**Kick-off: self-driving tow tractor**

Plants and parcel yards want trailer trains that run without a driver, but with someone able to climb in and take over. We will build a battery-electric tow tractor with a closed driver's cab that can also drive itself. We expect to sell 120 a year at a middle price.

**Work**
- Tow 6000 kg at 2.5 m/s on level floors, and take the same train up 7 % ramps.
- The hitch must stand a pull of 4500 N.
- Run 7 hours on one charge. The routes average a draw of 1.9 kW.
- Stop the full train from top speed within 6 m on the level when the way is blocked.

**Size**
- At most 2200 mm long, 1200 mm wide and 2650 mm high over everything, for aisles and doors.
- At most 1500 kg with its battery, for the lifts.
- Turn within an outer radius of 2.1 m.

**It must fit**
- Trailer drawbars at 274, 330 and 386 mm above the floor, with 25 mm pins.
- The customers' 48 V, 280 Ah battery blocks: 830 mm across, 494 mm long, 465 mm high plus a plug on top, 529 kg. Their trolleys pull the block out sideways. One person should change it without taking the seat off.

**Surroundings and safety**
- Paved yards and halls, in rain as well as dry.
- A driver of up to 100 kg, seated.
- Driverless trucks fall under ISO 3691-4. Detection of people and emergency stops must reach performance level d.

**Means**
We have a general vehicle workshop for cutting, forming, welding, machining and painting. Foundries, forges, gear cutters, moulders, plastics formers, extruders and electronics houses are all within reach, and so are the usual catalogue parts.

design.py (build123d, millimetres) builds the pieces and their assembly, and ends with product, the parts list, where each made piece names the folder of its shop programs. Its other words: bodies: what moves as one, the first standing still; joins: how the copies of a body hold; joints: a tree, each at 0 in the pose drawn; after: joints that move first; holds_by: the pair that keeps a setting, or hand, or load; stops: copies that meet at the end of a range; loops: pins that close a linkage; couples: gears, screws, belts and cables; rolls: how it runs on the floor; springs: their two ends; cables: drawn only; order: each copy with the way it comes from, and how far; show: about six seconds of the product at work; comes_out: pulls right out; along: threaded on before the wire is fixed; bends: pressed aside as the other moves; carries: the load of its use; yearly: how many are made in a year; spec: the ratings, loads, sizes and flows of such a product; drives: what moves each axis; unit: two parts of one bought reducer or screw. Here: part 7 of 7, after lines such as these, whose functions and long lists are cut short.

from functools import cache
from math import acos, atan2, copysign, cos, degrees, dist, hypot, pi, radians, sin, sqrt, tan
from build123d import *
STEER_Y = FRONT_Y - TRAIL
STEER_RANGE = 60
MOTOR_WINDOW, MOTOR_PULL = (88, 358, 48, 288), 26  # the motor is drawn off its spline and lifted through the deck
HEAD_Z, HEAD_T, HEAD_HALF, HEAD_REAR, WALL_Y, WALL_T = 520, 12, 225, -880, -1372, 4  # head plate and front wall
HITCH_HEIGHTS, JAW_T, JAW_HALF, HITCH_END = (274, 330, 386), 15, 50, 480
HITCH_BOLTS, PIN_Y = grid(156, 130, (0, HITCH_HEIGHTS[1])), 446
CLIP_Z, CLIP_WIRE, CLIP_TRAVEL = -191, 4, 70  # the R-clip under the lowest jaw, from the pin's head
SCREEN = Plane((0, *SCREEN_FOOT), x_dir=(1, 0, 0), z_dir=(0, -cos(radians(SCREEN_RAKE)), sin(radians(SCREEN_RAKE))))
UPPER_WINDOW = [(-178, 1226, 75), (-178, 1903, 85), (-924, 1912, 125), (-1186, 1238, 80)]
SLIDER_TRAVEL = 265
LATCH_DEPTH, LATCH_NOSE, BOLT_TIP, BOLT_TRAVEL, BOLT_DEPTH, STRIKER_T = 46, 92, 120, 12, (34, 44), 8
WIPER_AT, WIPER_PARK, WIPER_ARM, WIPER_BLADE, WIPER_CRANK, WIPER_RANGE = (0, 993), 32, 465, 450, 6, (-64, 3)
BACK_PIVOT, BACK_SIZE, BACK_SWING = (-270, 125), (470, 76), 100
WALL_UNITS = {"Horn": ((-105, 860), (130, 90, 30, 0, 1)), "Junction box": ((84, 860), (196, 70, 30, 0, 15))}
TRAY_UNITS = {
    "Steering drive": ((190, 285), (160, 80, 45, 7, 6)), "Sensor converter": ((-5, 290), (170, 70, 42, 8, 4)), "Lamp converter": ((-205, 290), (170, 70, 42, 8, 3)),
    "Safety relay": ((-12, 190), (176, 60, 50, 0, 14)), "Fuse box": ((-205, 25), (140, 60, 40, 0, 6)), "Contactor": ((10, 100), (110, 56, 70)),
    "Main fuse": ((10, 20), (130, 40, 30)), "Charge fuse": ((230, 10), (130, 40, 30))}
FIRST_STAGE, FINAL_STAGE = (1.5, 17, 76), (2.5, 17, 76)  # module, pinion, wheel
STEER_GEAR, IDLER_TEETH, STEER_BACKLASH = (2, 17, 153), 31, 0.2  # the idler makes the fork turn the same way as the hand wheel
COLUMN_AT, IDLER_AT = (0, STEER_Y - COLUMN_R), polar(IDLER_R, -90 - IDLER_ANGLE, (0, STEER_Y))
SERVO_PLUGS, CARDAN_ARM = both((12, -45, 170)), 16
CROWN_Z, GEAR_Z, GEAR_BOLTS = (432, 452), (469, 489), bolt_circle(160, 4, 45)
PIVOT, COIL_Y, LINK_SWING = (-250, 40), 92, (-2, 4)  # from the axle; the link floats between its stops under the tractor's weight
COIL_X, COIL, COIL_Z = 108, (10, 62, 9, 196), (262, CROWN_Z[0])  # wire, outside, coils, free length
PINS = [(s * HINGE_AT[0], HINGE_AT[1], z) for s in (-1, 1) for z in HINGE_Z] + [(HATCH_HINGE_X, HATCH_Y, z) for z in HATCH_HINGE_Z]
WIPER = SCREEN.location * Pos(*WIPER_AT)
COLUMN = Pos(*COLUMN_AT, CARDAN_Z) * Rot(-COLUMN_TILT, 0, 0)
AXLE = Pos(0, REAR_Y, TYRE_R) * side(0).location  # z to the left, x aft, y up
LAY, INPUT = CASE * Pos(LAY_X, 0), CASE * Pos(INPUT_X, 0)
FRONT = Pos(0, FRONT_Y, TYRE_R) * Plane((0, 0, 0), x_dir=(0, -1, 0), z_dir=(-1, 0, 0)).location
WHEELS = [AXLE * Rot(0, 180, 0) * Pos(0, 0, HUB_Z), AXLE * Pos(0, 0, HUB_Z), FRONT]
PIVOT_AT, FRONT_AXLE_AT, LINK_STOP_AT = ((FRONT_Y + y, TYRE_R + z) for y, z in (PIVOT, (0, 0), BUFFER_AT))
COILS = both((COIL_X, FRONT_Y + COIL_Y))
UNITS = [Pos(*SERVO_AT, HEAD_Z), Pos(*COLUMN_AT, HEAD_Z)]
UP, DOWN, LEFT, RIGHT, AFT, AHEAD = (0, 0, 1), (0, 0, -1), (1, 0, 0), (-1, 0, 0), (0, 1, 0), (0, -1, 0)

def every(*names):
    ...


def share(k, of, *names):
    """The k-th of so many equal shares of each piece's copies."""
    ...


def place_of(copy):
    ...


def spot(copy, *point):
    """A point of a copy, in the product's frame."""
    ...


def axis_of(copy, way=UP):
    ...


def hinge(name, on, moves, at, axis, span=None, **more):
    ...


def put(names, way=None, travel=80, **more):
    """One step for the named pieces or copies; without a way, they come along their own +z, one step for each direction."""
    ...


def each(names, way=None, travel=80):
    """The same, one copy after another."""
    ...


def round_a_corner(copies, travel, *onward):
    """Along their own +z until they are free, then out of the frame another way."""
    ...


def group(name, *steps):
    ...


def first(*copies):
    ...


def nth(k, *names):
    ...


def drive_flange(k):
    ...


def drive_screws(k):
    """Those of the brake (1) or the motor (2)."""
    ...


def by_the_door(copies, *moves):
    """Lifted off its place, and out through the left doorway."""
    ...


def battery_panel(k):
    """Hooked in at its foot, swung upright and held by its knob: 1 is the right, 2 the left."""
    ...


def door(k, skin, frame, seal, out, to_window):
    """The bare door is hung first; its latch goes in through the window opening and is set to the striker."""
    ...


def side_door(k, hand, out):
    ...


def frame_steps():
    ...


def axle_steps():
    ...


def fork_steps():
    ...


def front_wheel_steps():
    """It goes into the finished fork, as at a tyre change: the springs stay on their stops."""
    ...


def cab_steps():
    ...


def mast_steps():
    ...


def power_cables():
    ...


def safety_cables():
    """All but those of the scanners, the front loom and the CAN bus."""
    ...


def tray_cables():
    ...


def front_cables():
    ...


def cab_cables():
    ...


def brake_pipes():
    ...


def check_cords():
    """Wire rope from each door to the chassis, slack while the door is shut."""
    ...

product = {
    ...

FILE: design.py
    "joints": [
        hinge("rear drive", "chassis", "differential", AXLE.position, LEFT),
        hinge("layshaft", "chassis", "layshaft", LAY.position, LEFT),
        hinge("rotor", "chassis", "rotor", INPUT.position, LEFT),
        hinge("right wheel", "chassis", "right wheel", WHEELS[0].position, LEFT),
        hinge("left wheel", "chassis", "left wheel", WHEELS[1].position, LEFT),
        hinge("steering", "chassis", "fork", (0, STEER_Y, HEAD_Z), UP, (-STEER_RANGE, STEER_RANGE)),
        hinge("servo pinion", "chassis", "servo pinion", UNITS[0].position, UP),
        hinge("idler", "chassis", "idler", (*IDLER_AT, GEAR_Z[0]), UP),
        hinge("lower column", "chassis", "lower column", UNITS[1].position, UP),
        hinge("cardan", "lower column", "cardan cross", COLUMN.position, LEFT),
        hinge("hand wheel", "chassis", "hand wheel", COLUMN.position, axis_of("Column-1")),
        hinge("front spring", "fork", "front link", (0, *PIVOT_AT), LEFT, LINK_SWING),  # 0 is the ride height; the link drops when the nose rises, or over a dip
        hinge("front wheel", "front link", "front wheel", FRONT.position, LEFT),
        hinge("right door", "chassis", "right door", PINS[0], DOWN, (0, 90), after={"right latch": BOLT_TRAVEL}, holds_by=["Latch bolt-1", "Striker-1"]),
        hinge("left door", "chassis", "left door", PINS[2], UP, (0, 90), after={"left latch": BOLT_TRAVEL}, holds_by=["Latch bolt-2", "Striker-2"]),
        hinge("hatch", "chassis", "hatch", PINS[4], UP, (0, 90), after={"hatch latch": BOLT_TRAVEL}, holds_by=["Latch bolt-3", "Striker-3"]),
        *[{"name": name, "type": "slide", "on": leaf, "moves": name, "at": spot(bolt, BOLT_TIP, 0, BOLT_DEPTH[0]), "axis": axis_of(bolt, RIGHT), "range": [0, BOLT_TRAVEL]}
          for name, leaf, bolt in zip(("right latch", "left latch", "hatch latch"), ("right door", "left door", "hatch"), every("Latch bolt"))],
        *[{"name": f"{hand} pane", "type": "slide", "on": f"{hand} door", "moves": f"{hand} pane", "at": spot(f"Rear pane-{k}", *UPPER_WINDOW[0][:2], 0), "axis": [0, -1, 0.012],
           "range": [0, SLIDER_TRAVEL], "holds_by": [f"Slider channel-{k}", f"Rear pane-{k}"]} for k, hand in enumerate(("right", "left"), 1)],
        hinge("wiper", "chassis", "wiper", WIPER.position, SCREEN.z_dir, WIPER_RANGE),
        hinge("seat back", "chassis", "seat back", place_of("Seat back-1").position, RIGHT, (0, BACK_SWING), holds_by="hand"),
        {"name": "hitch pin", "type": "slide", "on": "chassis", "moves": "hitch pin", "at": spot("Hitch pin-1", 0, 0, 0), "axis": UP, "range": [0, 210], "comes_out": True,
         "after": {"hitch clip": CLIP_TRAVEL}, "holds_by": "hand"},
        {"name": "hitch clip", "type": "slide", "on": "hitch pin", "moves": "hitch clip", "at": spot("Hitch clip-1", 0, 0, 0), "axis": AFT, "range": [0, CLIP_TRAVEL], "comes_out": True},
    ],
    "stops": [
        # each door's check cord comes taut just before its hinge leaves meet the pillar, and takes the blow
        *[{"joint": leaf, "at": 90, "between": [f"Hinge leaf-{2 * k + 1}", post]} for k, (leaf, post) in enumerate((("right door", "Pillar-1"), ("left door", "Pillar-2"), ("hatch", "Hinge foot-1")))],
        *[{"joint": "front spring", "at": end, "between": ["Link buffer-1", "Cheek-1"]} for end in LINK_SWING],
        *[{"joint": "seat back", "at": end, "between": ["Seat back-1", "Seat-1"]} for end in (0, BACK_SWING)],
    ],
    "loops": [{"between": ["cardan cross", "hand wheel"], "at": spot("Cardan cross-1", 0, CARDAN_ARM, 0), "axis": axis_of("Column-1", AFT)}],
    "couples": [
        {"follows": "layshaft", "drive": "rear drive", "ratio": -FINAL_STAGE[2] / FINAL_STAGE[1], "between": ["Layshaft-1", "Final wheel-1"]},
        {"follows": "rotor", "drive": "layshaft", "ratio": -FIRST_STAGE[2] / FIRST_STAGE[1], "between": ["Input shaft-1", "Lay wheel-1"]},
        # straight ahead; in a curve the differential lets the rear wheels differ
        *[{"follows": wheel, "drive": "rear drive", "ratio": 1, "between": [gear, "Differential-1"], "unit": True} for wheel, gear in zip(("right wheel", "left wheel"), every("Side gear"))],
        {"follows": "servo pinion", "drive": "steering", "ratio": -STEER_GEAR[2] / STEER_GEAR[1], "between": ["Steering pinion-1", "Steering gear-1"]},
        {"follows": "idler", "drive": "steering", "ratio": -STEER_GEAR[2] / IDLER_TEETH, "between": ["Idler-1", "Steering gear-1"]},
        {"follows": "lower column", "drive": "idler", "ratio": -IDLER_TEETH / STEER_GEAR[1], "between": ["Steering pinion-2", "Idler-1"]},
    ],
    "bends": [["Hitch clip-1", "Hitch pin-1"]],
    "springs": [{"copy": spring, "from": ["front link", [*at, COIL_Z[0]]], "to": ["fork", [*at, COIL_Z[1]]]} for spring, at in zip(every("Coil spring"), COILS)],
    "rolls": {"along": AHEAD, "wheels": [["right wheel", "Tyre-1"], ["left wheel", "Tyre-2"], ["front wheel", "Tyre-3"]], "driven_by": "left wheel"},
    "drives": [
        {"joint": "rear drive", "by": ["Motor-1", "Rotor-1"], "rated": 340, "peak": 930, "speed": 700, "brake": True},  # 4.5 kW at 2330 rpm, 20:1
        {"joint": "steering", "by": ["Servo-1", "Servo shaft-1"], "rated": 240, "peak": 480, "speed": 45},  # 1.27 N m, 225:1
        {"joint": "wiper", "by": ["Wiper motor-1", "Wiper spindle-1"], "rated": 6, "peak": 20, "speed": 105},
    ],
    "carries": [{"on": ["Seat-1"], "newtons": 1000}],
    "spec": {"size": [None, 1966, 2400], "grams": 1380000, "volts": 48, "watts": 1900, "run_hours": 7,  # watts: the mean draw over a shift
             "loads": [{"on": "Hitch pin-1", "newtons": 4500, "way": AFT, "at": [0, PIN_Y, HITCH_HEIGHTS[1]]}]},
    "order": [
        *frame_steps(),
        *group("rear axle", axle_steps(), put("Leaf spring", DOWN), put("U-bolt", UP, 130), put("Spring clamp", DOWN), put("Clamp nut", None, 30),
               drive_flange(1), put(["Parking brake", "Brake disc"], RIGHT, 40), drive_screws(1), drive_flange(2)),
        *put("Bump stop", None, 30), *put("Shackle bush-1", LEFT, 60), *put("Shackle bush-2", RIGHT, 60), *put("Shackle", DOWN, 120), *put(share(3, 3, "Eye bolt"), None, 95), *round_a_corner(share(3, 3, "Eye nut"), 65, (0, 0, -250)),
        *put("@rear axle", DOWN, 400), *put(share(1, 3, "Eye bolt"), None, 220), *round_a_corner(share(1, 3, "Eye nut"), 50, (0, 90, 0), (0, 0, -250)),
        *put(share(2, 3, "Eye bolt"), None, 95), *put(share(2, 3, "Eye nut"), None, 25),
        {"put": ["Motor-1", "Rotor-1"], "path": [[MOTOR_PULL, 0, 0], [0, 0, 80], [-10, 0, 0], [0, 0, 300]]}, *drive_screws(2),
        *[s for k in (1, 2) for s in put(f"Drum-{k}", None, 150) + put(nth(k, "Tyre", "Rim"), None, 200) + put(share(k, 3, "Wheel bolt"))],
        *group("idler", first("Idler-1"), put("Idler bush", UP, 30)), *put("@idler", DOWN), *each(["Idler washer", "Idler screw"]), *put("Gear pan", DOWN, 400), *put(["Pan screw", "Grease nipple"]),
        *group("fork", fork_steps()),
        *group("head tube", first("Head tube-1"), put(nth(1, "Stem cone", "Stem cup"), DOWN), put("Stem seal", DOWN), put(nth(2, "Stem cone", "Stem cup"), UP)),
        *put("@head tube", UP), *each(["Head bolt"]), *put("@fork", DOWN, 640), *each(["Stem washer", "Stem nut", "Stem magnet", "Head cap"], UP), *put("Cap screw"), *put("Encoder"), *put("Encoder screw"), *front_wheel_steps(),
        *group("servo", first("Servo-1", "Servo shaft-1"), each(nth(1, "Steering pinion", "Pinion washer", "Pinion screw"), DOWN)), *put("@servo", UP, 70),
        *group("lower column", first("Torque sensor-1", "Lower shaft-1"), each(nth(2, "Steering pinion", "Pinion washer", "Pinion screw"), DOWN)), *put("@lower column", UP, 70), *each(["Unit screw"]),
        *put(list(WALL_UNITS)), *put("Wall screw", None, 30),
        *put(["Yoke", "Cardan cross"], UP, 40), *put(["Column", "Column shaft"], None, 140), *put("Column screw", None, 40), *put("Hand wheel"), *put("Hand wheel screw"), *put("Guard", AFT, 200), *put("Guard screw"),
        *each(["Throttle", "Brake pedal", "Brake actuator"]), *each(["Floor screw"], None, 30), *put("Side laser", None, 50), *put("Laser screw", None, 30),
        *put("Display"), *put("Display screw"), *put(["Key switch", "Reset button", "Dash stop"]), *put(every("Switch nut")[2:], None, 40),

        *group("cowl", first("Cowl-1"), *[put(nth(k, "Headlamp", "Lamp lens", "Indicator"), AHEAD) for k in (1, 2)]), *put("@cowl", AHEAD, 250), *put("Lamp nut", None, 95),
        *group("hitch", first("Hitch plate-1"), put("Hitch jaw", AFT)), *put("@hitch", AFT, 130), *put("Hitch bolt", None, 110), *put("Hitch nut", None, 35),
        *put("Hitch pin", UP, 210), *put("Hitch clip", AFT, CLIP_TRAVEL), *put(["Tail lamp", "Charge socket"]), *put(["Tail lamp screw", "Charge screw"]),
        *put("Tray", UP, 20), *put("Tray bolt"), *put(["Inverter", *TRAY_UNITS]), *put("Inverter screw"), *put("Tray screw"), *put("Standoff"), *put("Vehicle board"), *put("Board screw"),
        *group("left strap", first("Seat strap-2"), put("Disconnect bracket", LEFT), put("Disconnect", DOWN), put("Disconnect screw")),
        *put("Seat strap-1", UP, 300), *put("@left strap", UP, 300), *put("Strap bolt"), *group("cab", cab_steps(), mast_steps()), *put("@cab", UP, 900),
        *put("Cab shim", AHEAD), *put("Cab washer"), *put("Cab bolt"),
        *group("battery hood", first("Battery hood-1"), *[put(nut, axis_of(nut, DOWN), 20) for nut in every("Hood nut")]),
        *by_the_door(["@battery hood"], (0, 0, 385), (0, -30, 0)), *by_the_door(["Seat-1", "Seat back-1"], (0, 0, 50)), *put("Seat bolt"),
        *put(share(2, 2, "Battery stop")), *put(share(3, 3, "Battery bolt")), *battery_panel(2),
        # the battery goes in under hood and seat, as at every change
        *put("Battery", RIGHT, 950), *put(share(1, 2, "Battery stop")), *put(every("Battery bolt")[:4]), {"put": ["Battery plug-1"], "path": [[0, 40, 0], [-300, 0, 0]]}, *battery_panel(1),
        {"put": ["Rear hood-1"], "path": [[0, 0, 280], [0, 500, 0]]}, *put("Rear hood washer"), *put("Rear hood screw"),
        *side_door(1, "Right", RIGHT), *side_door(2, "Left", LEFT),
        *door(3, "Hatch skin-1", ["Hatch stile", "Hatch rail"], "Hatch seal-1", AFT, (-250, 0, 400)), *put(["Hatch gasket", "Hatch glass"], AFT),
    ],
    "show": [
        {"move": {"rear drive": 200, "wiper": WIPER_RANGE[0]}, "seconds": 1.2},
        {"move": {"rear drive": 330, "wiper": 0, "steering": 40}, "seconds": 1.2},
        {"move": {"steering": -40}, "seconds": 1.2},
        {"move": {"steering": 0, "right latch": BOLT_TRAVEL}, "seconds": 0.7},
        {"move": {"right door": 70, "seat back": BACK_SWING}, "seconds": 1},
        {"move": {"right door": 0, "seat back": 0}, "seconds": 0.9},
        {"move": {"right latch": 0}, "seconds": 0.2},
        {"move": {"rear drive": 0}, "seconds": 1.4},
    ],

    # 48 V, battery, woken by the key; 350 A plug, the driver's disconnect, 250 A fuse; all that this fuse guards is 35 mm2. From it: the contactor to the inverter
    #   (350 A peak; motor, its encoder and thermistor); ahead of the contactor, the fuse box with 40 A to the steering drive (30 A, 4 mm2; servo and its encoder),
    #   10 A to each converter and 5 A to the inverter's logic; 125 A to the charging socket (25 mm2, 100 A).
    # 24 V, sensor converter, 10 A: safety relay with the three scanners, computer box with the lidar and the radio (a coaxial lead to the roof antenna), junction box (screen, angle encoder).
    # 12 V, lamp converter, 25 A: brake actuator, and the vehicle board, whose outputs drive head and tail lamps, indicators, horn and wiper
    #   and whose inputs read throttle, brake switch, torque sensor, key and seat switch.
    # CAN joins board, safety relay, inverter, steering drive, battery, charger, computer, screen, angle encoder and brake actuator.
    # Into the safety relay: the three scanners, the motor encoder's second channel, the charging socket's pilot, the contactor's mirror contact and,
    #   by the front loom, the three stop buttons in series, reset button, key and the angle encoder's second channel.
    #   It sets the scanners' fields by speed and steering angle, and mutes them while the key is at manual.
    #   In either mode the inverter slows in curves, by the angle encoder: 2.5 m/s up to 18 degrees, 1.9 at 30, 1.4 at 45 and 1.0 at full lock. 15% above that, the relay stops the tractor.
    # Out of it, each by two contacts in series, in two stages, whatever the software does:
    #   1. A stop button or a person in the field: safe torque off of the inverter, the contactor's coil, and the brake actuator's hold-off line. The drums brake
    #      with 1.1 kN a wheel, 60% of the rear tyres' least grip: 0.64 m/s2 and 4.9 m from 2.5 m/s with the train. The steering stays live and keeps the path.
    #   2. At standstill, or with a charger plugged in: the parking brake's coil (48 V, 1 A, between the inverter's brake output and the brake) and safe torque off
    #      of the steering drive. If the speed stays above the ramp, the parking brake takes over from the drums, never both, and the steering stays live.
    #   The parking brake gives 640 N m at the axle, 3.1 kN: under the tyres' grip and the differential's rating, so that the disconnect, which drops it too, locks no wheel.
    #   At standstill the drums stay applied, and with them it holds the full train on 8%.
    # The stalk is read by the screen. Brake fluid: pedal, actuator, then a hose to the front drum and a pipe and hose to the rear pair.
    "cables": power_cables() + safety_cables() + tray_cables() + front_cables() + cab_cables() + brake_pipes() + check_cords(),
}
